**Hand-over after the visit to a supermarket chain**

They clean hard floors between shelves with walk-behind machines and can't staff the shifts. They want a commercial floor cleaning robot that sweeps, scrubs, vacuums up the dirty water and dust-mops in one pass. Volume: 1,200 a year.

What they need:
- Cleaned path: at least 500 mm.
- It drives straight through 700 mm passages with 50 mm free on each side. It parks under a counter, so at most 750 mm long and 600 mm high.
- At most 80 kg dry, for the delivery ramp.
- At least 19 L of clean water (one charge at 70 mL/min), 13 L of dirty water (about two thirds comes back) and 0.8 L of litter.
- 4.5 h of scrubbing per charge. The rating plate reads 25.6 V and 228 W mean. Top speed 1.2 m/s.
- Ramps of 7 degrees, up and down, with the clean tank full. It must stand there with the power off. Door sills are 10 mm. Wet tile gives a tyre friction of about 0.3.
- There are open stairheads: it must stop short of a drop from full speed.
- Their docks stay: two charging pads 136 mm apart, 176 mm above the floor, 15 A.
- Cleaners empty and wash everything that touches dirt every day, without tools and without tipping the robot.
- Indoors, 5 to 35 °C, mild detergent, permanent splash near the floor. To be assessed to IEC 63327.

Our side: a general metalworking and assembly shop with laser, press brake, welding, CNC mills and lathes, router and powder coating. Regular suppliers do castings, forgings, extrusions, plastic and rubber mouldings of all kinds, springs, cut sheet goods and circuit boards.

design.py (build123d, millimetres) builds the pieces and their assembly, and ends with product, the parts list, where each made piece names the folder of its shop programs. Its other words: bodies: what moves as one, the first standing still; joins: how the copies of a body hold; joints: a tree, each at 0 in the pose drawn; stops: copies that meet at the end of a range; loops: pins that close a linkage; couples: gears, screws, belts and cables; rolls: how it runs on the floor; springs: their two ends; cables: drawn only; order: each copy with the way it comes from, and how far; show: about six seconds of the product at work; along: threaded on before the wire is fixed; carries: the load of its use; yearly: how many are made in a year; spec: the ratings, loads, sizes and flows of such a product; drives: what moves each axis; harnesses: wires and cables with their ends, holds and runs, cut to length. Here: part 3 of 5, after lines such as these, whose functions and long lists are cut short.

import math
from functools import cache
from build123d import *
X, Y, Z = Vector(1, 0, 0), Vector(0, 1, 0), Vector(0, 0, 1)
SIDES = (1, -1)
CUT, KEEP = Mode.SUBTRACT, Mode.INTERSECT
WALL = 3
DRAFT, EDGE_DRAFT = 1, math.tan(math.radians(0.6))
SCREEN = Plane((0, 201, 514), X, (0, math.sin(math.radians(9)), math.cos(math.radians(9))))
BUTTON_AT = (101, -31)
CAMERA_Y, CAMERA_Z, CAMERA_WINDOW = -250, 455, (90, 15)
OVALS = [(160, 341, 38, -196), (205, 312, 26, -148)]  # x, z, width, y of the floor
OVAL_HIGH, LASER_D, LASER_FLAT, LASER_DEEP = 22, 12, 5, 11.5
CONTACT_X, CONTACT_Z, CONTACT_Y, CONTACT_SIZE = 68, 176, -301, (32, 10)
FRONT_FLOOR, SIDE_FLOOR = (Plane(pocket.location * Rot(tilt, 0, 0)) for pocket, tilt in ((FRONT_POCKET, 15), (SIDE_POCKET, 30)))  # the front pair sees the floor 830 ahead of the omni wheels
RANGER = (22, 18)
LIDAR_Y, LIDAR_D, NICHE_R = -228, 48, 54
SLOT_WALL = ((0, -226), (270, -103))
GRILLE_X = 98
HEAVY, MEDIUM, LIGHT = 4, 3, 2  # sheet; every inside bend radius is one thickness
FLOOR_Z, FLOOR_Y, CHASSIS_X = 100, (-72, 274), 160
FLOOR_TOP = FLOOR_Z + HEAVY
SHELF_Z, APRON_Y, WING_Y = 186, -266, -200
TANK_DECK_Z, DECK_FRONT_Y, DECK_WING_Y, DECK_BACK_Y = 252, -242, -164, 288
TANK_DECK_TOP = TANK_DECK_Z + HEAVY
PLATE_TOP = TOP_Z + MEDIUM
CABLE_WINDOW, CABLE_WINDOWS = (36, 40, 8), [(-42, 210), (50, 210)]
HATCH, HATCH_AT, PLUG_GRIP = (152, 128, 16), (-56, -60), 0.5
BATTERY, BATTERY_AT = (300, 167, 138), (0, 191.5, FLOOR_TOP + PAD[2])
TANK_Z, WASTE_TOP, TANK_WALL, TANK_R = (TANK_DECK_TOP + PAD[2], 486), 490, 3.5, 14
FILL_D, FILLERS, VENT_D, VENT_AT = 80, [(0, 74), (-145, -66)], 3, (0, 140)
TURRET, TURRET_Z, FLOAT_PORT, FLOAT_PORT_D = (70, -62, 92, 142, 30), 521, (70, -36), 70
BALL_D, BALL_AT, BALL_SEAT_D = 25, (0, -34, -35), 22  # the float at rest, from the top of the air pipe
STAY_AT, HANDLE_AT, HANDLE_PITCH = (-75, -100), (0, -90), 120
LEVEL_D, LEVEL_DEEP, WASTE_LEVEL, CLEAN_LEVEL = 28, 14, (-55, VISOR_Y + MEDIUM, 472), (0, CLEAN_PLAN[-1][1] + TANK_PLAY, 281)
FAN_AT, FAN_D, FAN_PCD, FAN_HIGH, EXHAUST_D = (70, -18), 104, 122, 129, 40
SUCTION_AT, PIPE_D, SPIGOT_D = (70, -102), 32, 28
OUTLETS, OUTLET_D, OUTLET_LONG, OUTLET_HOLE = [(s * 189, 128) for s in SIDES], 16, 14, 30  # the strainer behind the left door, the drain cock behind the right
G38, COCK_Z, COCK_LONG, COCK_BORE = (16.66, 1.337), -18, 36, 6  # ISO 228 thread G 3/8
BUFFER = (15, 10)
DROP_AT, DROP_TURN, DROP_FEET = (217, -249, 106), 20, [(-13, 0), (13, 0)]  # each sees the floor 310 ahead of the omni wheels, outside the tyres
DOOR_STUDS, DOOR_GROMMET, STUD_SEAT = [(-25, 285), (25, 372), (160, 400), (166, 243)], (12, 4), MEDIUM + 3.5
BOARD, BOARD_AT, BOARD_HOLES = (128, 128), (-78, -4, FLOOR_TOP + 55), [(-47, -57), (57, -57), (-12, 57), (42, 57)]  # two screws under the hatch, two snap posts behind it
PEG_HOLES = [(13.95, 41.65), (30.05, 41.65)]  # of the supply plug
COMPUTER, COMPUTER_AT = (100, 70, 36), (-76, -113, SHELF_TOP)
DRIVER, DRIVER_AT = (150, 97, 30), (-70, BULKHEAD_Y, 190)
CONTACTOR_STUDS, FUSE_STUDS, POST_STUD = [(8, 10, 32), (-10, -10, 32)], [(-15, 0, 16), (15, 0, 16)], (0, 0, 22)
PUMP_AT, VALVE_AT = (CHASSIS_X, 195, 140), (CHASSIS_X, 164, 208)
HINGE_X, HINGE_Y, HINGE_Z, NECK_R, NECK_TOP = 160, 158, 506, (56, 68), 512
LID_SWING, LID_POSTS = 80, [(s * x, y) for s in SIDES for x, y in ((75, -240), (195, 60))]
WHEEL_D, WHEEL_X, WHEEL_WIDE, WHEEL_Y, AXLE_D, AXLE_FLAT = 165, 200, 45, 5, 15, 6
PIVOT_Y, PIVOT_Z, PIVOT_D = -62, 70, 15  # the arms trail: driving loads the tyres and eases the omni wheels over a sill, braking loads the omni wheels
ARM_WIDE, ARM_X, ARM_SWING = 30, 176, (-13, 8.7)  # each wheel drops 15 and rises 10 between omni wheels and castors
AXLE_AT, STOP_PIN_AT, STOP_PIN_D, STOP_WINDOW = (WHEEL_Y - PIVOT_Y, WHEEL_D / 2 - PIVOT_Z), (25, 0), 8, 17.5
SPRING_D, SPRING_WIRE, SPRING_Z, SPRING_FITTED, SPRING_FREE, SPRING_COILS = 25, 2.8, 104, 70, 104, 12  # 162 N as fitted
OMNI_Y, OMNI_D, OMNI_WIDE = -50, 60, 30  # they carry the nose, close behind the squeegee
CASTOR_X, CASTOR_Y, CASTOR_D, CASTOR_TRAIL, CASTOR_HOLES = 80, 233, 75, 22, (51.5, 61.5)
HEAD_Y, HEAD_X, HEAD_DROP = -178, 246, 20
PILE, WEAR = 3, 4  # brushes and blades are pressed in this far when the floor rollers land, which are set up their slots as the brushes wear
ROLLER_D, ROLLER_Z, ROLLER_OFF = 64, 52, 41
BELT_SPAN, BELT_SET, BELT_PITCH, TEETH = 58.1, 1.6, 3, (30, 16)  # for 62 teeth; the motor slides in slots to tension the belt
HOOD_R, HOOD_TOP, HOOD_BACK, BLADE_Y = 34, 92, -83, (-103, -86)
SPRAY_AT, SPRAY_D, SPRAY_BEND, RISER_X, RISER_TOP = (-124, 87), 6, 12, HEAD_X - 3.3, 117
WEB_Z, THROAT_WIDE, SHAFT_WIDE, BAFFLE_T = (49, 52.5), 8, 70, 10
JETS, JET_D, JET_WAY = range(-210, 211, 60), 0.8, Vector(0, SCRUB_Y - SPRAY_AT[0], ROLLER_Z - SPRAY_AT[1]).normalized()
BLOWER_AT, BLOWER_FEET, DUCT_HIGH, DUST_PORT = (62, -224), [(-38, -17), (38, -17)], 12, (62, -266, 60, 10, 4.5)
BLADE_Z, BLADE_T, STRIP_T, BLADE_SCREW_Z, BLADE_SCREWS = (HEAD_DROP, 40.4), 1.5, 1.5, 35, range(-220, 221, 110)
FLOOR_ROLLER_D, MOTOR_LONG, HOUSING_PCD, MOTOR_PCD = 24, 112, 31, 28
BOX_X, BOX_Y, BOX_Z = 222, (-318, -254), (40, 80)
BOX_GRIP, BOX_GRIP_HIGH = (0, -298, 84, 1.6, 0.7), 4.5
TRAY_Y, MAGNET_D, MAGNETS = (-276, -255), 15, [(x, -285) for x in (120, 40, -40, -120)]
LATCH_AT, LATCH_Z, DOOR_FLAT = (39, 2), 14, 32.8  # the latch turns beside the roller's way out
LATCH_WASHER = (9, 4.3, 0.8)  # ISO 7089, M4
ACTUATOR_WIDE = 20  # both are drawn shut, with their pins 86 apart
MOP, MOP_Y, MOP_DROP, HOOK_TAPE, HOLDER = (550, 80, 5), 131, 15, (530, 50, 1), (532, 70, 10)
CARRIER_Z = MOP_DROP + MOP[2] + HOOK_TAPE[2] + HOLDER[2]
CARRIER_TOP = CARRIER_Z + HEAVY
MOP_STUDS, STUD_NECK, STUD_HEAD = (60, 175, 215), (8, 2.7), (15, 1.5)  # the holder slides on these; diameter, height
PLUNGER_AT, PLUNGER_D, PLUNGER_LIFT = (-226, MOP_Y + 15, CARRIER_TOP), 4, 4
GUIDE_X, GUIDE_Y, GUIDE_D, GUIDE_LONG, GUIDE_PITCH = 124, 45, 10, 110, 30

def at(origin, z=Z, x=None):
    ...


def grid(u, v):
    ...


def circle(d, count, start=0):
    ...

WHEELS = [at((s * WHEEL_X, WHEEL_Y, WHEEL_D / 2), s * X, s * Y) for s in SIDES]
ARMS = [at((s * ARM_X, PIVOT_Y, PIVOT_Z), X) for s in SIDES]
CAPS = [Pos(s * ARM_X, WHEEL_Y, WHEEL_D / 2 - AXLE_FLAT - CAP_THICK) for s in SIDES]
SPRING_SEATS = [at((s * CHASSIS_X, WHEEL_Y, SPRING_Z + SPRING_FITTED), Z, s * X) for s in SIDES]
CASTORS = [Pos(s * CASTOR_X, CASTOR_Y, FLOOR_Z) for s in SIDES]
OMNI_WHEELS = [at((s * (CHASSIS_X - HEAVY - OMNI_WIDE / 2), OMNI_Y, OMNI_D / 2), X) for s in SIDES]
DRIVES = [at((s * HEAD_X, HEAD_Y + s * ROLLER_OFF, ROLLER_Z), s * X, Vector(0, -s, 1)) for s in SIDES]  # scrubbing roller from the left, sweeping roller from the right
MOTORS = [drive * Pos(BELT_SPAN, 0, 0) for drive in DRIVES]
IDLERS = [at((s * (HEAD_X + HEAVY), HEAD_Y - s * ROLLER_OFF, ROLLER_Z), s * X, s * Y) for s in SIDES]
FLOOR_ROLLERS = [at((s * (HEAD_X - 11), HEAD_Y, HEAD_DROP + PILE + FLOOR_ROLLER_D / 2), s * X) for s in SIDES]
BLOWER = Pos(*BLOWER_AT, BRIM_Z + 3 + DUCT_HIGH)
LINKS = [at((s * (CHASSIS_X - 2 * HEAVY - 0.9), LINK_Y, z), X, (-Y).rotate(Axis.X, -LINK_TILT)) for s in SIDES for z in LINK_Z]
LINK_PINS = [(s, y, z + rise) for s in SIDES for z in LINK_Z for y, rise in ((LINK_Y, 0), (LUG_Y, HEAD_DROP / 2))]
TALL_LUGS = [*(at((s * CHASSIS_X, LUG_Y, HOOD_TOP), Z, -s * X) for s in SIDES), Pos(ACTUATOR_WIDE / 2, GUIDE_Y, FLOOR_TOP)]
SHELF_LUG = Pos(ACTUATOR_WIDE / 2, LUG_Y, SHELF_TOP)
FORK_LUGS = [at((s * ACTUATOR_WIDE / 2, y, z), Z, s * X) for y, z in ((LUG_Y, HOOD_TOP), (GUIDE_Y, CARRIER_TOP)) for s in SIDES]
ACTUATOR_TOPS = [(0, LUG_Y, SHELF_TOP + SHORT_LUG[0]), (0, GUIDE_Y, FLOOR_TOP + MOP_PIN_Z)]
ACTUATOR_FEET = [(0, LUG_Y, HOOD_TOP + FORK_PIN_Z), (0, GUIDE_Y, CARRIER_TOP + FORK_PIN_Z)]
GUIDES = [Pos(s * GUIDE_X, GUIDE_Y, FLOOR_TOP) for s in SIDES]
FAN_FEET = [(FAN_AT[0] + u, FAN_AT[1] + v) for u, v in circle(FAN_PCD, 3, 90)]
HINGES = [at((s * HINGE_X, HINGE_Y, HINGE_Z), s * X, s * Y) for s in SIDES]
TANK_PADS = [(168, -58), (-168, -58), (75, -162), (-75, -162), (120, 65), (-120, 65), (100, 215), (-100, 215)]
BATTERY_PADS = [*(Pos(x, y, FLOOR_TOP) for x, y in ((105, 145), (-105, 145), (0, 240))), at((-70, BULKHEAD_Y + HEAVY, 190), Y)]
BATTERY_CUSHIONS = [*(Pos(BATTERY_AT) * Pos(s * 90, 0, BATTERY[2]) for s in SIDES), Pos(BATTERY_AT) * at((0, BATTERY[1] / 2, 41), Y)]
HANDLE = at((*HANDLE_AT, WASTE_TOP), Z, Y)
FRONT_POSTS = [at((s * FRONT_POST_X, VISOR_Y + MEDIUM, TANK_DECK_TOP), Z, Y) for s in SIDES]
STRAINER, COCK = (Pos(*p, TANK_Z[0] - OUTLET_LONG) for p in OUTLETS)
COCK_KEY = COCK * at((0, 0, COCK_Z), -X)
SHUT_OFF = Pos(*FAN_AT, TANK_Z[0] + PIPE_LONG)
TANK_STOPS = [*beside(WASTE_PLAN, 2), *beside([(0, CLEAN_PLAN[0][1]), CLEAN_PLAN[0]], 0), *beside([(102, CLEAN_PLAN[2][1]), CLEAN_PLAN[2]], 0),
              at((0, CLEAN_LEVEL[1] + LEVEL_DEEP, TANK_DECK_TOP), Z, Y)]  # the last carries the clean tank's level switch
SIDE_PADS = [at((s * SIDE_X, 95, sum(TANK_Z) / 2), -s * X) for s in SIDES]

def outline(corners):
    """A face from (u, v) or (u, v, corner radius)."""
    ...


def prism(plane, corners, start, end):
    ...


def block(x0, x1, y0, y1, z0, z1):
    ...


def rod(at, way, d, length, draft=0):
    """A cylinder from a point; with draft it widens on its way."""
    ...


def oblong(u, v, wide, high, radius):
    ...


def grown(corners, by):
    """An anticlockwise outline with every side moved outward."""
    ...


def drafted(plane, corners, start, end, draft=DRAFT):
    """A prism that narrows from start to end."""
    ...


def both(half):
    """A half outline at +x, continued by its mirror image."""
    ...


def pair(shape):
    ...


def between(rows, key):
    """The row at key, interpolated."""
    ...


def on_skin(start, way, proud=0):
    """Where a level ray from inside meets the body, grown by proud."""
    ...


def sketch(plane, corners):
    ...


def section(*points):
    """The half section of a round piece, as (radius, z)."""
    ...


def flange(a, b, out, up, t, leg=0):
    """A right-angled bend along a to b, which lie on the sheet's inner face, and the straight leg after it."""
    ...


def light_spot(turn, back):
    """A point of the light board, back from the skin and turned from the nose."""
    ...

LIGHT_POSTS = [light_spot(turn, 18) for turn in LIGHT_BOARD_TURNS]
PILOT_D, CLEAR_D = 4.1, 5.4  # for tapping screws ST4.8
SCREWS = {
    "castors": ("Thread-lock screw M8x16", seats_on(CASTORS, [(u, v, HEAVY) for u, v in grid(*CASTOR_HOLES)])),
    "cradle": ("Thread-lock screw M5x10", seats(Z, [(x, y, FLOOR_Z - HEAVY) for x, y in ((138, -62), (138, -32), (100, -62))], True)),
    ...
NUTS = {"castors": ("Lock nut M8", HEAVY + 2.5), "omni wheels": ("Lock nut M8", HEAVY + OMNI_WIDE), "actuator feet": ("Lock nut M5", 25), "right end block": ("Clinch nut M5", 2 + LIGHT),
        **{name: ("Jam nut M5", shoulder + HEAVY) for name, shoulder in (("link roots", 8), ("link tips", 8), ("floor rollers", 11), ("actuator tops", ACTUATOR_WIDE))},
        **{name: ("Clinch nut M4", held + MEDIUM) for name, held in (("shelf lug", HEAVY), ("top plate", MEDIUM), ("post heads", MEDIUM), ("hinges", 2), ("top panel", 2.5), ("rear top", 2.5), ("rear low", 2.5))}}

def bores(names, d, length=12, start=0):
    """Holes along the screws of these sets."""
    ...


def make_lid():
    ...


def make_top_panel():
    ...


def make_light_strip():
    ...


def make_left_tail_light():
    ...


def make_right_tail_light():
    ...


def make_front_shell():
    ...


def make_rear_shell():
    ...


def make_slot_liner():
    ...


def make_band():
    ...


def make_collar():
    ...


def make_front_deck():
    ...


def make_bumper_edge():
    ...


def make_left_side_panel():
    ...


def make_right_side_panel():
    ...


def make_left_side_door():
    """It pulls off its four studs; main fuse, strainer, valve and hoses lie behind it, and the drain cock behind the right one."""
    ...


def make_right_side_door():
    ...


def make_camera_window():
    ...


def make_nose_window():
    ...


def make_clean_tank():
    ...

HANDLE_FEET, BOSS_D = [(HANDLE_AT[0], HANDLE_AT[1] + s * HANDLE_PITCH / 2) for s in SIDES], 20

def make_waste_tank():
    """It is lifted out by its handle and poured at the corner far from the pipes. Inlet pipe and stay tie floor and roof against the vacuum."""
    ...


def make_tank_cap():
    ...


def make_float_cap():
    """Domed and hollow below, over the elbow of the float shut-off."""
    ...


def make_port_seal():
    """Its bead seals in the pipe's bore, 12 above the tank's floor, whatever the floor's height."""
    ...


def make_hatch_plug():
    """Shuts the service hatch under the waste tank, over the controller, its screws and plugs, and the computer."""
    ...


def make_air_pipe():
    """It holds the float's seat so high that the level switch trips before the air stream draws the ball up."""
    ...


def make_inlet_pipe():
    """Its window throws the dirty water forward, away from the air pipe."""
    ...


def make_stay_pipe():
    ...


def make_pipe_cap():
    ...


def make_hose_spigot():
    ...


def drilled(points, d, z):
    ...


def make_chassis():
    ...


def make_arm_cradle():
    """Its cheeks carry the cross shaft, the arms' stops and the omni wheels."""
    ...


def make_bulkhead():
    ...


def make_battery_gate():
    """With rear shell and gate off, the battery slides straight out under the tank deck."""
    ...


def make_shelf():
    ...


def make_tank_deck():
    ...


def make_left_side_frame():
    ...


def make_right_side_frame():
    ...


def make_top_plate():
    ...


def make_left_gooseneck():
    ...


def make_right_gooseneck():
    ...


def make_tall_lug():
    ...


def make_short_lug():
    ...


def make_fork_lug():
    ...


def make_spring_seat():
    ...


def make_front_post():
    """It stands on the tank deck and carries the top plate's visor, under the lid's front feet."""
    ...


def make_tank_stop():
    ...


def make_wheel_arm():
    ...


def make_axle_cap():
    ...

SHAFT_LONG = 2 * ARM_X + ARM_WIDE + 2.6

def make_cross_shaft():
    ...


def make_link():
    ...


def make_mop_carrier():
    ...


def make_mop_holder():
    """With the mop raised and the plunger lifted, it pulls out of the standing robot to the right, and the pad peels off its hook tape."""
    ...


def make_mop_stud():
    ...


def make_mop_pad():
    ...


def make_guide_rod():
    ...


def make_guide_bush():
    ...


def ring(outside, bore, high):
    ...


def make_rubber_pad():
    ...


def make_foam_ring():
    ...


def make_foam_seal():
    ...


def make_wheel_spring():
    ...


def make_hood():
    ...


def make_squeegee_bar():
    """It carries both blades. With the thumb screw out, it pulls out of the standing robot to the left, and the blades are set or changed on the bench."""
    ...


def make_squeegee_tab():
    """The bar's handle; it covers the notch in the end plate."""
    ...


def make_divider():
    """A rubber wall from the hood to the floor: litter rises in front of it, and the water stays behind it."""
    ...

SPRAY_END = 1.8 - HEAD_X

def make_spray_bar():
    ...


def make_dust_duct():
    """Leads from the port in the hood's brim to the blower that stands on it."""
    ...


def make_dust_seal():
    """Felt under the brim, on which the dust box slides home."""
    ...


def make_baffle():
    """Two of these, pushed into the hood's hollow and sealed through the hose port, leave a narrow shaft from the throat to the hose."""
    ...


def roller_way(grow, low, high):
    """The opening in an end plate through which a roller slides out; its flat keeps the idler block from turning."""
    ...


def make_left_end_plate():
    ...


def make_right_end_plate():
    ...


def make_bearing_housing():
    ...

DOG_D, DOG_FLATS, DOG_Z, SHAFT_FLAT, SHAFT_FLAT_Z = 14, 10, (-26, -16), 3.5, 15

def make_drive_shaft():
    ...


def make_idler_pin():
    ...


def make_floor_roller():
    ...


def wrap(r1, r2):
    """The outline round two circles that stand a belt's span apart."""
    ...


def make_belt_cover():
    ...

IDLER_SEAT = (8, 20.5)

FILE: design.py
IDLER_SILL = [(-50, -20), (DOOR_FLAT - 0.25, -20), (DOOR_FLAT - 0.25, 50), (-50, 50)]


def idler_form(inset=0):
    """A drum that shuts the roller's way, with the pin's block and a step on it."""
    drum = rod((0, 0, 0), Z, 2 * (HOOD_R - 0.25 - inset), LATCH_Z - inset, -DRAFT) & drafted(Plane.XY, grown(IDLER_SILL, -inset), 0, LATCH_Z)
    return drum.fuse(*(drafted(Plane.XY, grown(oblong(*plan), -inset), 8, high - inset) for plan, high in (((-5.5, 4, 33, 28, 4), 23), ((-22, 5, 14, 12, 3), 18))))


def make_idler_block():
    """The roller's door: its rim sits in the end plate's opening, and the latch clamps its flange on the plate."""
    with BuildPart() as idler:
        add(idler_form())
        fillet(idler.edges().group_by(Axis.Z)[-1], 2)
        add(rod((0, 0, 0), Z, 2 * HOOD_R + 6, 2) & drafted(Plane.XY, IDLER_SILL, 0, LATCH_Z))
        add(roller_way(-0.25, -3, 0).cut(roller_way(-2.25, -3, 0)) & prism(Plane.XY, IDLER_SILL, -3, 0))
        add(idler_form(2).cut(rod((0, 0, 0), Z, 12.6, 23, 0.6), drafted(Plane.XY, oblong(0, -6, 4, 7, 0.5), 23, 0, 0.6)), mode=CUT)
        add([rod((0, 0, 0), Z, IDLER_SEAT[0], 17), rod((0, 0, 0), Z, IDLER_SEAT[0] - 0.3, IDLER_SEAT[1], -DRAFT)], mode=CUT)
    return idler.part


def make_roller_latch():
    """With its thumb screw slackened it swings down, and idler block and roller pull out to the side."""
    with BuildPart() as latch:
        extrude(sketch(Plane.XY, [(-16, -15, 7), (-1, -15, 7), (6, -2, 6), (5, 6, 4), (-16, 6, 3)]), LIGHT)
        Hole(2.25)
    return latch.part


def left_block_form(inset=0):
    return drafted(Plane.YZ, grown(oblong(-270, 60, 26, 52, 4), -inset), HEAD_X + HEAVY - inset, 264 - inset)


def make_left_end_block():
    seat = SCREWS["left end block"][1][0][0] + X * HEAVY
    with BuildPart() as end:
        add(left_block_form())
        fillet(end.edges().group_by(Axis.X)[-1], 2)
        add([left_block_form(2).cut(rod(seat, X, 8.6, 14, 0.6)), rod(seat, X, PILOT_D, 12.5, -0.6), block(263.5, 265, -290, -240, 61.4, 62.6)], mode=CUT)
    return end.part


def right_block_form(inset=0):
    """A cup that is open to the front, round the bright screw."""
    back = -TRAY_Y[0] + 2 * LIGHT
    return drafted(Plane.XZ, grown(oblong(-235, 61, 23, 30, 5), -inset), back + inset, back + 8 + inset, -2)


def make_right_end_block():
    with BuildPart() as end:
        add(right_block_form())
        add([right_block_form(2), *bores("right end block", 5.5)], mode=CUT)
    return end.part


def make_dust_tray():
    t, edge, (front, back), top = LIGHT, HEAD_X - 2 * LIGHT, TRAY_Y, BOX_Z[0]
    plan = [(150, -298, 30), (212, front - 8, 6), (216, front + 4, 1), (225, front + 4, 1), (225, front), (239, front), (239, front + 4), (edge, front + 4), (edge, back)]
    with BuildPart() as tray:
        extrude(sketch(Plane.XY.offset(top - t), both(plan)), t)
        add([*pair(flange((edge, front + 4, top), (edge, back, top), X, Z, t, 28)), flange((-239, front, top), (-225, front, top), -Y, Z, t, 28)])
        add([*bores("tray", 4.5), *bores("right end block", 6.4)], mode=CUT)
    return tray.part


def box_plan(inset, z):
    """The dust box in plan: a bowed front with bevelled, rounded ends."""
    (front, back), x = BOX_Y, BOX_X - inset
    corner = [(x - 6 + 0.4 * inset, front + 19 + inset), (x, front + 30 + 0.3 * inset), (x, back - inset)]
    points = both(corner)
    face = Face(Wire([Edge.make_three_point_arc(points[-1], (0, front + inset), points[0]), *(Edge.make_line(p, q) for p, q in zip(points, points[1:]))]))
    return Pos(0, 0, z) * face.fillet_2d(10 - inset, face.vertices().sort_by(Axis.Y)[:4]).outer_wire()


def box_form(inset=0):
    return Solid.make_loft([box_plan(inset + 0.7, BOX_Z[0] + inset), box_plan(inset, BOX_Z[1] + inset)], ruled=True)


def box_mouth():
    """Toward the sweeping roller."""
    return prism(Plane.XZ, both([(208, BOX_Z[0] + 10, 4), (212, BOX_Z[1] + 1)]), -BOX_Y[1] - 1, -BOX_Y[1] + 4)


def make_dust_box():
    with BuildPart() as box:
        add(box_form())
        add([box_form(2), box_mouth(), *drilled(MAGNETS, MAGNET_D + 0.1, BOX_Z[0])], mode=CUT)
    return box.part


def make_dust_box_cover():
    """With a rib to pull the box out by."""
    low, high = BOX_Z[1], BOX_Z[1] + 2
    with BuildPart() as cover:
        add(Solid.make_loft([box_plan(0, low), box_plan(0.6, high)], ruled=True))
        add(drafted(Plane.XY, oblong(*BOX_GRIP), high, high + BOX_GRIP_HIGH))
        add(drafted(Plane.XY, oblong(*DUST_PORT), low, high, -DRAFT), mode=CUT)
    return cover.part


def blade(low, high, thick, travel=0, notched=False):
    with BuildPart() as strip:
        with BuildSketch():
            add(outline(both([(HEAD_X - 0.5, low), (HEAD_X - 0.5, high)])))
            with Locations([(x, BLADE_SCREW_Z) for x in BLADE_SCREWS]):
                if travel:
                    SlotCenterToCenter(travel, 3.4, rotation=90, mode=CUT)
                else:
                    Circle(1.7, mode=CUT)
            if notched:
                with Locations([(x, low) for x in JETS]):
                    Rectangle(6, 15, mode=CUT)
        extrude(amount=thick)
    return strip.part


def make_front_blade():
    return blade(*BLADE_Z, BLADE_T, WEAR, notched=True)


def make_rear_blade():
    return blade(*BLADE_Z, BLADE_T, WEAR)


def make_clamp_strip():
    return blade(BLADE_SCREW_Z - 5, BLADE_SCREW_Z + 5, STRIP_T)


# ---------------------------------------------------------------- bought parts
def turned(*points):
    with BuildPart() as part:
        revolve(section(*points), Axis.Z)
    return part.part


def unit(adds, cuts=()):
    """The outside of a bought unit."""
    with BuildPart() as part:
        add(adds)
        if cuts:
            add(cuts, mode=CUT)
    return part.part


def slab(wide, deep, low, high, radius=3, u=0, v=0):
    return prism(Plane.XY, oblong(u, v, wide, deep, radius), low, high)


def disc(d, low, high, u=0, v=0):
    return rod((u, v, low), Z, d, high - low)


def hexagon(flats, low, high):
    return prism(Plane.XY, circle(flats / math.cos(math.radians(30)), 6), low, high)


def screw_size(name):
    return [float(n) for n in name.split()[-1].lstrip("M").split("x")]


@cache
def make_screw(name):
    d, length = screw_size(name)
    r = d / 2
    if name.startswith("Tapping"):
        return unit([turned((0, -length), (0.4, -length), (r, 0.8 * d - length), (r, 0), (4.75, 0), (4.75, 2.2), (3, 3.7), (0, 3.7))], [block(-2, 2, -0.5, 0.5, 1.5, 4), block(-0.5, 0.5, -2, 2, 1.5, 4)])
    if name.startswith("Shoulder"):  # ISO 7379, thread M5
        return unit([turned((0, -length - 9.5), (2.5, -length - 9.5), (2.5, -length), (r - 0.02, -length), (r - 0.02, 0), (5, 0), (5, 4.5), (0, 4.5))], [hexagon(3, 2, 5)])
    shank, key = [(0, -length), (0.77 * r, -length), (r, 0.12 * d - length)], {3: 2, 4: 2.5, 5: 3, 6: 4, 8: 5}[d]
    if name.startswith("Thumb"):
        return unit([turned(*shank, (r, 0), (6, 0), (6, 5), (4.5, 6.5), (0, 6.5))], [disc(1, 0, 7, *p) for p in circle(12.2, 18)])
    if name.startswith("Countersunk"):
        return unit([turned(*shank, (r, -0.62 * d), (1.12 * d, 0), (0, 0))], [hexagon(key, -0.4 * d, 1)])
    head = {3: 5.7, 4: 7.6, 5: 9.5, 6: 10.5, 8: 14}[d] / 2
    return unit([turned(*shank, (r, 0), (head, 0), (head, 0.08 * d), (0.85 * head, 0.28 * d), (0.45 * head, 0.55 * d), (0, 0.55 * d))], [hexagon(key, 0.15 * d, d)])


@cache
def make_nut(name):
    d = int(name[-1])
    if name.startswith("Clinch"):
        return unit([disc(d + 1.4, -0.9, 0), disc({4: 7.9, 5: 8.7}[d], 0, 2)], [disc(d, -1, 2)])
    flats, high, insert = {5: (8, 4.7, 6.2), 8: (13, 6.8, 9.2)}[d]
    return unit([hexagon(flats, 0, high), disc(0.87 * flats, high, insert)] if name.startswith("Lock") else [hexagon(flats, 0, 2.7)], [disc(d, 0, insert)])


def make_standoff(length):
    return unit([hexagon(5.5, 0, length), disc(3, -6, 0)], [disc(3, length - 8, length)])


def make_snap_post(length):
    barb = turned((0, length), (1.55, length), (1.55, length + 1.65), (2, length + 2), (1.1, length + 5), (0, length + 5))
    return unit([hexagon(5.5, 0, length), disc(3, -6, 0), barb], [block(-0.5, 0.5, -4, 4, length - 4, length + 5)])


def make_door_stud():
    """Its thread cuts into the door's boss; its head pops through the grommet in the side frame."""
    return unit([turned((0, -4), (1.6, -4), (2.8, -2.4), (2, -1.5), (2, STUD_SEAT), (2.4, STUD_SEAT), (2.4, STUD_SEAT + 9), (0.4, STUD_SEAT + 12), (0, STUD_SEAT + 12)), hexagon(8, STUD_SEAT - 2, STUD_SEAT)])


def make_deck_standoff():
    return unit([hexagon(7, 0, 55)], [disc(4, 0, 9), disc(4, 46, 55)])


def make_flanged_bush(bore, length, collar, rim):
    r = bore / 2
    return turned((r + 0.02, 0), (rim / 2, 0), (rim / 2, collar), (r + 1, collar), (r + 1, length), (r + 0.02, length))


def make_buffer():
    return unit([disc(BUFFER[0], 0, BUFFER[1]), disc(4, -6, 0)], [disc(4, BUFFER[1] - 5, BUFFER[1])])


def make_hub_stator():
    inner = ARM_X - ARM_WIDE / 2 - WHEEL_X - 1
    return unit([disc(AXLE_D, inner, 40), disc(20, -8, 5), disc(112, 9, 35)], [block(-10, 10, -10, -AXLE_FLAT, inner, -8)])


def make_hub_rotor():
    return turned((10.1, 1), (64, 1), (64, WHEEL_WIDE - 2), (37, WHEEL_WIDE - 2, 2), (34, WHEEL_WIDE + 8, 3), (0, WHEEL_WIDE + 8), (0, 40.2), (7.55, 40.2), (7.55, 37), (56.5, 37), (56.5, 7), (7.55, 7),
                  (7.55, 5.2), (10.1, 5.2))


def make_hub_screws():
    return unit([Pos(u, v, WHEEL_WIDE - 2) * turned((0, 0), (3.8, 0), (3.4, 1.4), (1.8, 2.2), (0, 2.2)) for u, v in circle(116, 6, 22)])


def make_tyre():
    return turned((64, 0), (WHEEL_D / 2, 0, 9), (WHEEL_D / 2, WHEEL_WIDE, 9), (64, WHEEL_WIDE))


CASTOR_AXLE = Vector(0, CASTOR_TRAIL, CASTOR_D / 2 - FLOOR_Z)


def make_castor_plate():
    return unit([slab(67, 77, -2.5, 0, 6), disc(44, -6.5, -2.5), disc(10, -14.2, -6.5), disc(15, -16.5, -14.2)], [disc(8.5, -3, 0, u, v) for u, v in grid(*CASTOR_HOLES)])


def make_castor_fork():
    legs = prism(Plane.YZ, [(-22, -11.5), (CASTOR_TRAIL - 8, CASTOR_AXLE.Z - 10, 7), (CASTOR_TRAIL + 12, CASTOR_AXLE.Z - 10, 7), (24, -11.5)], -18.5, 18.5).cut(block(-16, 16, -50, 50, -90, -14))
    return unit([legs, disc(50, -11.5, -6.7), rod(CASTOR_AXLE - X * 21, X, 8, 42)], [disc(10.2, -15, 0)])


def make_castor_wheel():
    return turned((4.1, -15.8), (9, -15.8), (9, -6), (26, -6), (28, -12.5), (CASTOR_D / 2, -12.5, 4), (CASTOR_D / 2, 12.5, 4), (28, 12.5), (26, 6), (9, 6), (9, 15.8), (4.1, 15.8))


def make_omni_wheel():
    """Two staggered rows of five barrel rollers, which let it slide sideways as the robot turns."""
    pitch, half = OMNI_D / 2 - 6, 11
    tip = math.sqrt(OMNI_D ** 2 / 4 - half ** 2) - pitch
    sides = Wire.make_polygon([(tip, half), (0, half), (0, -half), (tip, -half)], close=False).edges()
    barrel = Pos(pitch, 0) * Solid.revolve(Face(Wire([Edge.make_three_point_arc((tip, -half), (6, 0), (tip, half)), *sides])), 360, Axis.Y)
    stars = [prism(Plane.XY, circle(OMNI_D - 3, 5, -90 * s), 7 * s - 3, 7 * s + 3) for s in SIDES]
    return unit([disc(26, -14, 14), *stars, *(Pos(0, 0, 7 * s) * Rot(0, 0, 90 * s + 72 * k) * barrel for s in SIDES for k in range(5))], [disc(12.1, -14, 14)])


def eye():
    return rod(X * (0.2 - ACTUATOR_WIDE / 2), X, 14, ACTUATOR_WIDE - 0.4), rod(X * -ACTUATOR_WIDE, X, 6.1, 2 * ACTUATOR_WIDE)


def make_actuator_housing():
    boss, hole = eye()
    return unit([boss, slab(18, 20, -74, -4), slab(18, 38, -56, -9, 6, v=10)], [hole, disc(10.2, -74, -14)])


def make_actuator_rod():
    boss, hole = eye()
    return unit([boss, disc(10, 4, 71)], [hole])


def make_brush_motor():
    return unit([disc(40, -MOTOR_LONG, 0), disc(16, 0, 2)], [disc(6.1, -20, 2), disc(28.4, -MOTOR_LONG + 12, -20), *(disc(3, -6, 0, u, v) for u, v in circle(MOTOR_PCD, 4, 45))])


def make_brush_rotor():
    return unit([disc(6, -20.2, 23), disc(28, -MOTOR_LONG + 12.2, -20.2)], [block(2.5, 4, -4, 4, 10, 23)])


def pitch_r(teeth):
    return teeth * BELT_PITCH / 2 / math.pi


def make_pulley(teeth, bore):
    tip = pitch_r(teeth) - 0.38
    rim = disc(2 * tip, 6.2, 16.2).cut(*(disc(1.9, 6.2, 16.2, u, v) for u, v in circle(2 * tip - 0.6, teeth)))
    return unit([disc(2 * tip + 4, 5, 6.2), rim, disc(2 * tip + 4, 16.2, 17.4), disc(bore + 9, 17.4, 23)], [disc(bore, 5, 23), rod((0, 0, 20.2), X, 3, 12)])


def make_belt():
    radii = [pitch_r(n) for n in TEETH]
    line = wrap(*(r - 0.6 for r in radii))
    count = round(wrap(*radii).length / BELT_PITCH)
    with BuildPart() as belt:
        extrude(Pos(0, 0, 6.7) * Face(wrap(*(r + 0.8 for r in radii)), [wrap(*(r - 0.38 for r in radii))]), 9, dir=Z)
        add([disc(1.4, 6.7, 15.7, p.X, p.Y) for p in (line.position_at(k / count) for k in range(count))])
    return belt.part


ROLLER_SPAN = (11 - 2 * HEAD_X, DOG_Z[1])
BEARINGS = [*(place * Pos(0, 0, z) for place in DRIVES for z in (-12.1, -6.1)), *(place * Pos(0, 0, ROLLER_SPAN[0]) for place in DRIVES)]


def roller_sockets():
    """For the drive shaft's dog, and at the far end a press seat for a 698 bearing."""
    far, near = ROLLER_SPAN
    return [disc(DOG_D + 0.2, DOG_Z[0], near).cut(block(DOG_FLATS / 2 + 0.1, 10, -10, 10, DOG_Z[0], near)), disc(18.92, far, far + 6), disc(16, far, far + 16)]


def make_scrubbing_roller():
    return unit([disc(ROLLER_D, *ROLLER_SPAN)], roller_sockets())


def make_sweeping_roller():
    """Four rows of tufts, wound in a V toward the middle."""
    far, near = ROLLER_SPAN
    places = [far + 3 + k * (near - far - 6) / 59 for k in range(60)]
    ways = [(z, X.rotate(Axis.Z, 90 * row - 0.7 * abs(z - (far + near) / 2))) for z in places for row in range(4)]
    return unit([disc(38, far, near), *(Plane((0, 0, z), Z, way) * block(-1.2, 1.2, -1.2, 1.2, 18, ROLLER_D / 2 - 0.03) for z, way in ways)], roller_sockets())


def make_fan():
    ears = circle(FAN_PCD, 3, 90)
    case = turned((20, -1), (40, -1), (40, 0), (FAN_D / 2 + 4, 0), (FAN_D / 2 + 4, 2), (44, 2), (44, 70), (FAN_D / 2, 76), (FAN_D / 2, FAN_HIGH, 8), (16, FAN_HIGH), (16, 100), (20, 100))
    return unit([case, *(disc(18, 0, 2, u, v) for u, v in ears)], [disc(4.5, 0, 2, u, v) for u, v in ears])


def footed(feet, plate, *shapes):
    """A unit on a foot plate 2 thick with holes for M4."""
    return unit([slab(*plate, 0, 2), *shapes], [disc(4.5, 0, 2, u, v) for u, v in feet])


def make_pump():
    return footed([(44, 0), (-44, 0)], (100, 30), slab(34, 40, 2, 40, 6, u=18), rod((-36, 0, 20), X, 32, 40), block(-30, 5, -8, 8, 2, 8))


def make_valve():
    return footed([(0, 22), (0, -22)], (20, 56), slab(30, 26, 2, 18), disc(24, 18, 44))


def make_wheel_driver():
    return footed(grid(140, 60), DRIVER[:2], slab(DRIVER[0] - 22, DRIVER[1], 2, DRIVER[2]))


def studs(places):
    return [disc(5, z, z + 8, u, v) for u, v, z in places]


def make_contactor():
    return footed([(27, 0), (-27, 0)], (66, 24), slab(40, 40, 2, 32), *studs(CONTACTOR_STUDS))


def make_fuse_holder():
    return footed([(32, 0), (-32, 0)], (74, 18), slab(52, 18, 2, 16), *studs(FUSE_STUDS))


def make_earth_post():
    return unit([disc(22, 0, 22), disc(4, -5, 0), *studs([POST_STUD])])


def make_battery():
    return unit([slab(*BATTERY[:2], 0, BATTERY[2], 8)])


def make_computer():
    wide, deep, high = COMPUTER
    return unit([slab(wide, deep, 0, high)], [*(block(u - 2, u + 2, -deep, deep, high - 7, high) for u in range(-40, 41, 8)), *(disc(3, 0, 7, u, v) for u, v in grid(80, 50))])


def make_lidar():
    return unit([slab(52, 52, 0, 20, 5), turned((0, 20), (LIDAR_D / 2, 20), (LIDAR_D / 2, 43), (22.5, 44), (22.5, 56, 2), (0, 56))], [disc(3, 0, 7, u, v) for u, v in grid(40, 40)])


def make_depth_camera():
    return unit([slab(90, 20, 0, 25, 9)], [*(disc(3, 0, 7, s * 22.5) for s in SIDES), *(disc(8, 24, 25, u) for u in (-28, 0, 28))])


def make_line_laser():
    return unit([disc(16, 0, 4), disc(LASER_D, -LASER_DEEP, 0)], [disc(9, 3, 4), block(-8, 8, LASER_FLAT, 8, -LASER_DEEP, 0)])


def make_drop_sensor():
    """A potted housing whose window looks ahead and down at 45 degrees."""
    case = prism(Plane.YZ, [(6, 0), (-22, 0), (-30, -4), (-21, -13), (6, -13)], -7, 7)
    return unit([case, slab(38, 12, -3, 0, 5)], [disc(5.2, -3, 0, *p) for p in DROP_FEET])


def make_range_sensor():
    wide, high = RANGER
    barbs = [prism(Plane.XZ, [(s * (wide / 2 - 2), -2.05), (s * (wide / 2 - 0.9), -2.05), (s * (wide / 2 - 2), -7)], -3, 3) for s in SIDES]
    return unit([slab(wide, high, 0, 1.2, 1.5), slab(wide - 3, high - 3, -11, 0, 1), *barbs])


CONTACT_DEEP = APRON_Y - CONTACT_Y


def make_contact_carrier():
    wide, high = CONTACT_SIZE
    return unit([slab(wide, 16, 0, 7, 2, v=-2), slab(wide + 2, high + 2, 7, CONTACT_DEEP - 4, 2)], [disc(3, 0, 6, s * 11, -5) for s in SIDES])


def make_contact_plate():
    wide, high = CONTACT_SIZE
    return unit([prism(Plane.YZ, both([(high / 2, CONTACT_DEEP - 4), (high / 2, CONTACT_DEEP, 2.5)]), -wide / 2, wide / 2)])


def make_stop_button():
    return turned((0, -34), (10, -34), (10, -14), (11, -14), (11, 0), (15, 0), (15, 6), (10, 6), (10, 9), (20, 9), (20, 18, 5), (0, 18))


def make_power_button():
    return turned((0, -14), (8, -14), (8, 0), (10, 0), (9, 1.5), (0, 1.5))


def make_outlet():
    """It ends level with the tank's floor."""
    return unit([disc(24, -OUTLET_LONG, 0), disc(OUTLET_D, 0, TANK_WALL)], [disc(G38[0], -OUTLET_LONG, -3), disc(12, -3, TANK_WALL)])


def make_strainer():
    """Its bowl unscrews downward by hand, with the mesh."""
    return unit([disc(G38[0], 0, 9), hexagon(22, -5, 0), turned((0, -5), (14, -5), (14, -24), (12.5, -24), (12.5, -52, 6), (0, -52))], [disc(COCK_BORE, -20, 9), disc(20, -48, -20)])


def make_drain_cock():
    key = at((0, 0, COCK_Z), -X)
    lugs = [key * disc(3, 12, 16, *p) for p in ((8, -5.5), (-5.5, 8))]
    return unit([disc(G38[0], 0, 9), hexagon(22, -6, 0), slab(24, 24, COCK_Z - 12, COCK_Z + 12, 2), disc(19, -COCK_LONG, COCK_Z), *lugs], [disc(COCK_BORE, -COCK_LONG, 9), key * disc(15.1, -9, 9), key * disc(8.1, 9, 12)])


def make_cock_key():
    """Drawn shut, with its lever across the flow."""
    return unit([disc(15, -8.95, 8.95), disc(8, 8.95, 13), slab(30, 8, 13, 17, 3.5, u=11)], [rod((-8, 0, 0), X, COCK_BORE, 16)])


def make_float_cartridge():
    """An elbow on the air pipe, whose mouth looks down on the ball in its cage. It pulls out through the port in the turret."""
    _, y, z = BALL_AT
    floor = z - BALL_D / 2
    spigot = turned((0, -10), (13.8, -10), (13.8, -6.7), (12, -6.7), (12, -3.3), (13.8, -3.3), (13.8, 0), (15.5, 0), (15.5, 2), (0, 2))
    cage = disc(BALL_D + 5, floor - 2, 2, v=y).cut(disc(BALL_D + 1.5, floor, 0, v=y), *(slab(wide, deep, floor, 0, 1, v=y) for wide, deep in ((40, 15), (15, 40))))
    return unit([spigot, cage, slab(25, 25 - y, 0, 22, 12, v=y / 2)], [disc(20, -10, 2), disc(BALL_SEAT_D, 0, 2, v=y), slab(22.4, 22.4 - y, 2, 20.7, 11, v=y / 2)])


def make_float_ball():
    with BuildPart() as ball:
        Sphere(BALL_D / 2)
    return ball.part

def make_index_plunger():
    return unit([disc(6, -HEAVY, 13), hexagon(10, 0, 3)], [disc(PLUNGER_D + 0.1, -HEAVY, 13)])


def make_plunger_pin():
    r, tip = PLUNGER_D / 2, -HEAVY - PLUNGER_LIFT
    return turned((0, tip), (r - 0.5, tip), (r, tip + 0.5), (r, 13), (4, 13), (4, 17), (7, 19), (7, 23, 1.5), (0, 23))


def make_weld_boss():
    return unit([disc(30, 0, 2), disc(BOSS_D, -13, 0)], [disc(6, -10, 2)])


def make_tank_handle():
    foot = HANDLE_PITCH / 2
    bow = both([(foot - 15, 28, 8), (foot - 12, 2), (foot + 9, 2), (foot + 9, 8), (foot - 6, 8), (foot - 8, 36, 12)])
    return unit([prism(Plane.XZ, bow, -10, 10)], [disc(6.6, 2, 8, s * foot) for s in SIDES])


def make_inlet():
    return unit([disc(11, -13, 13)], [disc(SPRAY_D, -13, 0), disc(4, 0, 13)])


def make_dust_blower():
    scroll = [slab(90, 52, 0, 2), disc(44, 2, 5), disc(70, 5, 27), disc(40, 27, 40), rod((0, 22, 16), -X, 21, 48)]
    return unit(scroll, [disc(24, 0, 8), disc(64, 7, 25), rod((0, 22, 16), -X, 17, 48), *(disc(4.5, 0, 2, *p) for p in BLOWER_FEET)])


def make_dust_filter():
    """Its rubber neck plugs into the cover from below; it comes out through the mouth of the box."""
    port = oblong(0, 0, *DUST_PORT[2:])
    pleats = [block(u - 1.5, u + 1.5, -26, 6, -12, -3) for u in range(-54, 55, 6)]
    return unit([slab(120, 38, -12, 0, v=-10), prism(Plane.XY, grown(port, 0.2), 0, 2)], [prism(Plane.XY, grown(port, -1), -3, 2), slab(114, 34, -6, -1.5, v=-10), *pleats])


def make_tie_mount():
    return unit([slab(13, 13, 0, 1.2, 1.5), slab(7, 5, 1.2, 4, 1)], [block(-2, 2, -4, 4, 1.2, 2.8)])


def make_grommet(hole, bore, sheet, lip=1.2):
    r = hole / 2
    return turned((bore / 2, -1.5), (r + lip, -1.5), (r + lip, 0), (r, 0), (r, sheet), (r + lip, sheet), (r + lip, sheet + 1.5), (bore / 2, sheet + 1.5))


def make_window_grommet():
    edge = lambda by, low, high: prism(Plane.XY, grown(oblong(0, 0, *CABLE_WINDOW), by), low, high)
    return unit([edge(1, -1.2, 0), edge(0, 0, HEAVY), edge(1, HEAVY, HEAVY + 1.2)], [edge(-3, -2, HEAVY + 2)])


def make_hose_clamp():
    return unit([disc(38.4, 0, 9), rod((22, -10, 4.5), Y, 9, 20)], [disc(37, 0, 9)])


def make_hinge_body():
    drop = PLATE_TOP - HINGE_Z
    return unit([disc(14, -26, -5.2), block(-6, 6, drop, 0, -25, -9), block(-20, 20, drop, drop + 2, -25, -9)], [disc(6.05, -20, -5), *(rod((s * 15, drop, -17), Y, 4.5, 2) for s in SIDES)])


def make_hinge_shaft():
    return unit([disc(18, -5, 0), disc(6, -20, -5)], [disc(3, -5, 0, s * 5.5) for s in SIDES])


# ---------------------------------------------------------------- boards
def make_controller_board():
    with BuildPart() as board:
        with BuildSketch():
            Rectangle(*BOARD)
            with Locations(BOARD_HOLES):
                Circle(1.6, mode=CUT)
            with Locations(PEG_HOLES):
                Circle(1.5, mode=CUT)
        extrude(amount=1.6)
    return board.part


LIGHT_BOARD = [light_spot(turn, 9) for turn in range(-45, 46, 5)] + [light_spot(turn, 27) for turn in range(45, -46, -5)]


def make_light_board():
    with BuildPart() as board:
        with BuildSketch():
            add(outline(LIGHT_BOARD))
            with Locations(LIGHT_POSTS):
                Circle(1.6, mode=CUT)
        extrude(amount=1.6)
    return board.part


def facing(turn, z, back):
    """A place on the inside of the skin, with z looking inward."""
    a, p, b = (on_skin((0, 0, z), Y.rotate(Axis.Z, turn + k), -back) for k in (-1, 0, 1))
    return at(p, (on_skin((0, 0, z + 1), Y.rotate(Axis.Z, turn), -back) - p).cross(b - a).normalized(), b - a)


SLOT_WAY = (Vector(SLOT_WALL[1][0], SLOT_WALL[1][1] - 1.25) - Vector(NICHE_R + 1.5, between(SLOT_WALL, NICHE_R)[0] + 3.5)).normalized()
SPEAKER_AT = Vector(SLOT_WALL[1][0], SLOT_WALL[1][1] - 1.25, 231) + SLOT_WAY * ((GRILLE_X - SLOT_WALL[1][0]) / SLOT_WAY.X)
SPEAKERS = [at((s * SPEAKER_AT.X, SPEAKER_AT.Y, SPEAKER_AT.Z), Vector(-s * SLOT_WAY.Y, SLOT_WAY.X, 0), Z) for s in SIDES]
LASERS = [at((s * x, floor, z), -Y) for s in SIDES for x, z, _, floor in OVALS]
LEVEL_SWITCHES = [at(p, Y) for p in (WASTE_LEVEL, CLEAN_LEVEL)]
RANGERS = [at((s * p.origin.X, p.origin.Y, p.origin.Z), Vector(s * p.z_dir.X, p.z_dir.Y, p.z_dir.Z), p.x_dir) for p in (FRONT_FLOOR, SIDE_FLOOR) for s in SIDES]
CONTACTS = [at((s * CONTACT_X, APRON_Y, CONTACT_Z), -Y) for s in SIDES]
TAIL_LAMPS = [facing(-s * 40, 487, WALL + 0.42) for s in SIDES]
SPIGOTS = [Pos(*SUCTION_AT, HOOD_TOP), at((*SUCTION_AT, TANK_DECK_Z), -Z, -X)]
BUTTON = SCREEN.location * Pos(*BUTTON_AT)


def screws_of(kind):
    return [Plane(p, z_dir=-way).location * make_screw(kind) for name, places in SCREWS.values() if name == kind for p, way in places]


def nuts_of(kind):
    return [at(p + way * grip, way, X if abs(way.Y) > 0.9 else Y) * make_nut(kind) for name, (nut, grip) in NUTS.items() if nut == kind for p, way in SCREWS[name][1]]


def copies(piece, places):
    return [place * piece for place in places]


def names(piece, *numbers):
    return [f"{piece}-{n}" for n in numbers]


def screws(name, side=None, sets=SCREWS):
    """The copies of a set of screws, or of its left (0) or right (1) half."""
    kind = sets[name][0]
    first = 1 + sum(len(SCREWS[other][1]) for other in list(sets)[:list(sets).index(name)] if sets[other][0] == kind)
    every = names(kind, *range(first, first + len(SCREWS[name][1])))
    return every if side is None else every[side * len(every) // 2:(side + 1) * len(every) // 2]


def nuts(name, side=None):
    return screws(name, side, NUTS)


if __name__ == "__main__":
    assembly = Compound(children=[
        Location() * make_chassis(),  # Chassis-1
        Location() * make_arm_cradle(),  # Arm cradle-1
        Location() * make_bulkhead(),  # Bulkhead-1
        Location() * make_battery_gate(),  # Battery gate-1
        Location() * make_shelf(),  # Shelf-1
        Location() * make_tank_deck(),  # Tank deck-1
        Location() * make_left_side_frame(),  # Left side frame-1
        Location() * make_right_side_frame(),  # Right side frame-1
        Location() * make_top_plate(),  # Top plate-1
        *copies(make_front_post(), FRONT_POSTS),  # Front post
        Location() * make_lid(),  # Lid-1
        Location() * make_top_panel(),  # Top panel-1
        Location() * make_light_strip(),  # Light strip-1
        Location() * make_left_tail_light(),  # Left tail lens-1
        Location() * make_right_tail_light(),  # Right tail lens-1
        Location() * make_front_shell(),  # Front shell-1
        Location() * make_rear_shell(),  # Rear shell-1
        Location() * make_slot_liner(),  # Slot liner-1
        Location() * make_band(),  # Band-1
        Location() * make_collar(),  # Collar-1
        Location() * make_front_deck(),  # Front deck-1
        Location() * make_bumper_edge(),  # Bumper edge-1
        Location() * make_left_side_panel(),  # Left side panel-1
        Location() * make_right_side_panel(),  # Right side panel-1
        Location() * make_left_side_door(),  # Left side door-1
        Location() * make_right_side_door(),  # Right side door-1
        at((0, CAMERA_Y, CAMERA_Z), -Y) * make_camera_window(),  # Camera window-1
        Location() * make_nose_window(),  # Nose window-1
        Location() * make_left_gooseneck(),  # Left gooseneck-1
        Location() * make_right_gooseneck(),  # Right gooseneck-1
        *copies(make_hinge_body(), HINGES),  # Torque hinge body
        *copies(make_hinge_shaft(), HINGES),  # Torque hinge shaft
        *copies(turned((0, -3), (4.2, -3), (5, 0), (0, 0)), [at((*p, PLATE_TOP), -Z) for p in LID_POSTS]),  # Lid foot
        Location() * make_clean_tank(),  # Clean tank-1
        Location() * make_waste_tank(),  # Waste tank-1
        *copies(make_tank_cap(), [Pos(*p, z) for p, z in zip(FILLERS, (TANK_Z[1], WASTE_TOP))]),  # Tank cap
        Pos(*HATCH_AT, TANK_DECK_TOP) * make_hatch_plug(),  # Hatch plug-1
        Pos(*FAN_AT, TANK_Z[0]) * make_air_pipe(),  # Air pipe-1
        Pos(*SUCTION_AT, TANK_Z[0]) * make_inlet_pipe(),  # Inlet pipe-1
        Pos(*STAY_AT, TANK_Z[0]) * make_stay_pipe(),  # Stay pipe-1
        *copies(make_pipe_cap(), [Pos(*SUCTION_AT, TURRET_Z), Pos(*STAY_AT, WASTE_TOP)]),  # Pipe cap
        Pos(*FLOAT_PORT, TURRET_Z) * make_float_cap(),  # Float cap-1
        *copies(make_weld_boss(), [Pos(*p, WASTE_TOP) for p in HANDLE_FEET]),  # Weld boss
        HANDLE * make_tank_handle(),  # Tank handle-1
        *copies(turned((0, 0), (LEVEL_D / 2, 0), (LEVEL_D / 2, LEVEL_DEEP, 4), (0, LEVEL_DEEP)), LEVEL_SWITCHES),  # Level switch
        SHUT_OFF * make_float_cartridge(),  # Float shut-off-1
        SHUT_OFF * Pos(BALL_AT) * make_float_ball(),  # Float ball-1
        SHUT_OFF * Pos(0, 0, -5) * unit([Solid.make_torus(13.25, 1.25)]),  # O-ring-1
        *copies(make_hose_spigot(), SPIGOTS),  # Hose spigot
        *copies(ring(37, PIPE_D - 0.6, 18), [place * Pos(0, 0, 2) for place in SPIGOTS]),  # Hose cuff
        *copies(make_hose_clamp(), [place * Pos(0, 0, 6) for place in SPIGOTS]),  # Hose clamp
        *copies(make_baffle(), [at((SUCTION_AT[0] + u, 0, 0), X) for u in (SHAFT_WIDE / 2, -SHAFT_WIDE / 2 - BAFFLE_T)]),  # Baffle
        *copies(make_outlet(), [Pos(*p, TANK_Z[0]) for p in OUTLETS]),  # Tank outlet
        STRAINER * make_strainer(),  # Strainer-1
        COCK * make_drain_cock(),  # Drain cock-1
        COCK_KEY * make_cock_key(),  # Drain cock key-1
        Location() * make_spray_bar(),  # Spray bar-1
        at((SPRAY_END, *SPRAY_AT), X) * unit([disc(SPRAY_D, -1.5, 0), disc(4.3, 0, 8)]),  # Bar plug-1
        Pos(RISER_X, SPRAY_AT[0], RISER_TOP) * make_inlet(),  # Water inlet-1
        *copies(make_rubber_pad(), [Pos(*p, TANK_DECK_TOP) for p in TANK_PADS] + BATTERY_PADS + SIDE_PADS),  # Rubber pad
        *copies(make_foam_ring(), [Pos(*FAN_AT, z) for z in (FLOOR_TOP, FLOOR_TOP + BUFFER[1] + FAN_HIGH)]),  # Foam ring
        *copies(make_foam_seal(), BATTERY_CUSHIONS),  # Foam seal
        *copies(make_port_seal(), [Pos(*p, TANK_DECK_TOP) for p in (FAN_AT, SUCTION_AT)]),  # Port seal
        *copies(make_tank_stop(), TANK_STOPS),  # Tank stop
        Pos(*FAN_AT, FLOOR_TOP + BUFFER[1]) * make_fan(),  # Suction fan-1
        *copies(make_buffer(), [Pos(*p, FLOOR_TOP) for p in FAN_FEET] + [at((s * ARM_X, WHEEL_Y, SPRING_Z + SPRING_FITTED), -Z) for s in SIDES]),  # Rubber buffer
        at(PUMP_AT, X) * make_pump(),  # Water pump-1
        at(VALVE_AT, X) * make_valve(),  # Solenoid valve-1
        *copies(make_wheel_arm(), ARMS),  # Wheel arm
        *copies(make_axle_cap(), CAPS),  # Axle cap
        at((0, PIVOT_Y, PIVOT_Z), X) * make_cross_shaft(),  # Cross shaft-1
        *copies(make_flanged_bush(PIVOT_D, 12, 0.9, 23), [at((s * ARM_X - k * (ARM_WIDE / 2 + 0.9), PIVOT_Y, PIVOT_Z), k * X) for s in SIDES for k in SIDES]),  # Arm bush
        *copies(ring(22, 6.6, 2), [at((s * SHAFT_LONG / 2, PIVOT_Y, PIVOT_Z), s * X) for s in SIDES]),  # Shaft washer
        *copies(turned((0, 0), (3.2, 0), (4, 0.8), (4, 29.2), (3.2, 30), (0, 30)), [at((s * (CHASSIS_X - 6), PIVOT_Y + STOP_PIN_AT[0], PIVOT_Z + STOP_PIN_AT[1]), s * X) for s in SIDES]),  # Stop pin
        *copies(make_wheel_spring(), [Pos(s * ARM_X, WHEEL_Y, SPRING_Z) for s in SIDES]),  # Wheel spring
        *copies(make_spring_seat(), SPRING_SEATS),  # Spring seat
        *copies(make_hub_stator(), WHEELS),  # Hub motor stator
        *copies(make_hub_rotor(), WHEELS),  # Hub motor rotor
        *copies(make_hub_screws(), WHEELS),  # Hub cover screws
        *copies(make_tyre(), WHEELS),  # Tyre
        *copies(make_castor_plate(), CASTORS),  # Castor plate
        *copies(make_castor_fork(), CASTORS),  # Castor fork
        *copies(make_castor_wheel(), [place * at(CASTOR_AXLE, X) for place in CASTORS]),  # Castor wheel
        *copies(ring(12, 8.05, OMNI_WIDE), [place * Pos(0, 0, -OMNI_WIDE / 2) for place in OMNI_WHEELS]),  # Omni wheel sleeve
        *copies(make_omni_wheel(), OMNI_WHEELS),  # Omni wheel
        *copies(make_link(), LINKS),  # Link
        *copies(make_flanged_bush(6, 7.8, 1, 12), [at((s * (CHASSIS_X - HEAVY - 7.9), y, z), s * X) for s, y, z in LINK_PINS]),  # Link bush
        *copies(make_tall_lug(), TALL_LUGS),  # Tall lug
        SHELF_LUG * make_short_lug(),  # Short lug-1
        *copies(make_fork_lug(), FORK_LUGS),  # Fork lug
        *copies(make_actuator_housing(), [at(p, Z, s * X) for p, s in zip(ACTUATOR_TOPS, SIDES)]),  # Actuator housing
        *copies(make_actuator_rod(), map(Pos, ACTUATOR_FEET)),  # Actuator rod
        Location() * make_mop_carrier(),  # Mop carrier-1
        Location() * make_mop_holder(),  # Mop holder-1
        *copies(make_mop_stud(), [Pos(s * x, MOP_Y, CARRIER_Z) for s in SIDES for x in MOP_STUDS]),  # Mop stud
        Pos(PLUNGER_AT) * make_index_plunger(),  # Index plunger-1
        Pos(PLUNGER_AT) * make_plunger_pin(),  # Plunger pin-1
        Pos(0, MOP_Y, MOP_DROP + MOP[2]) * unit([slab(*HOOK_TAPE[:2], 0, HOOK_TAPE[2], 1)]),  # Hook tape-1
        Pos(0, MOP_Y, MOP_DROP) * make_mop_pad(),  # Mop pad-1
        *copies(make_guide_rod(), [Pos(s * GUIDE_X, GUIDE_Y, CARRIER_TOP) for s in SIDES]),  # Guide rod
        *copies(make_guide_bush(), GUIDES),  # Guide bush
        Location() * make_hood(),  # Hood-1
        Location() * make_left_end_plate(),  # Left end plate-1
        Location() * make_right_end_plate(),  # Right end plate-1
        *copies(make_bearing_housing(), DRIVES),  # Bearing housing
        *copies(ring(19, 11.9, 6), BEARINGS),  # Bearing outer ring
        *copies(ring(11.5, 8, 6), BEARINGS),  # Bearing inner ring
        *copies(make_drive_shaft(), DRIVES),  # Drive shaft
        *copies(unit([disc(12, 0, 0.7)], [disc(6, 0, 1), block(0, 7, -2.6, 2.6, 0, 1)]), DRIVES),  # E-clip
        *copies(make_brush_motor(), MOTORS),  # Brush motor
        *copies(make_brush_rotor(), MOTORS),  # Brush motor shaft
        *copies(make_pulley(TEETH[0], 8), DRIVES),  # Roller pulley
        *copies(make_pulley(TEETH[1], 6), MOTORS),  # Motor pulley
        *copies(unit([disc(3, -4, 0)], [hexagon(1.5, -2, 0)]), [place * at((r + 4, 0, 20.2), X) for places, r in ((DRIVES, SHAFT_FLAT), (MOTORS, 2.5)) for place in places]),  # Set screw
        *copies(make_belt(), DRIVES),  # Timing belt
        *copies(make_belt_cover(), [place * Pos(0, 0, HEAVY) for place in DRIVES]),  # Belt cover
        DRIVES[0] * make_scrubbing_roller(),  # Scrubbing roller-1
        DRIVES[1] * make_sweeping_roller(),  # Sweeping roller-1
        *copies(make_idler_block(), IDLERS),  # Idler block
        *copies(make_idler_pin(), IDLERS),  # Idler pin
        *copies(make_roller_latch(), [place * Pos(*LATCH_AT, LATCH_Z) for place in IDLERS]),  # Roller latch
        *copies(make_floor_roller(), FLOOR_ROLLERS),  # Floor roller
        *copies(ring(10, 5.3, 1), [place * Pos(0, 0, 10) for place in FLOOR_ROLLERS]),  # Roller washer
        *copies(ring(8, 4.3, LATCH_Z - 0.3), [place * Pos(*LATCH_AT) for place in IDLERS]),  # Latch spacer
        *copies(ring(*LATCH_WASHER), [place * Pos(*LATCH_AT, LATCH_Z + LIGHT) for place in IDLERS]),  # Latch washer
        Location() * make_left_end_block(),  # Left end block-1
        Location() * make_right_end_block(),  # Right end block-1
        Location() * make_dust_tray(),  # Dust tray-1
        Location() * make_dust_box(),  # Dust box-1
        Location() * make_dust_box_cover(),  # Dust box cover-1
        Pos(*DUST_PORT[:2], BOX_Z[1]) * make_dust_filter(),  # Dust filter-1
        Pos(0, 0, BOX_Z[1] + 1) * make_dust_seal(),  # Dust seal-1
        BLOWER * make_dust_duct(),  # Dust duct-1
        BLOWER * make_dust_blower(),  # Dust blower-1
        *copies(unit([disc(MAGNET_D, 0, 2)]), [Pos(*p, BOX_Z[0]) for p in MAGNETS]),  # Magnet
        Location() * make_divider(),  # Divider-1
        Location() * make_squeegee_bar(),  # Squeegee bar-1
        Location() * make_squeegee_tab(),  # Squeegee tab-1
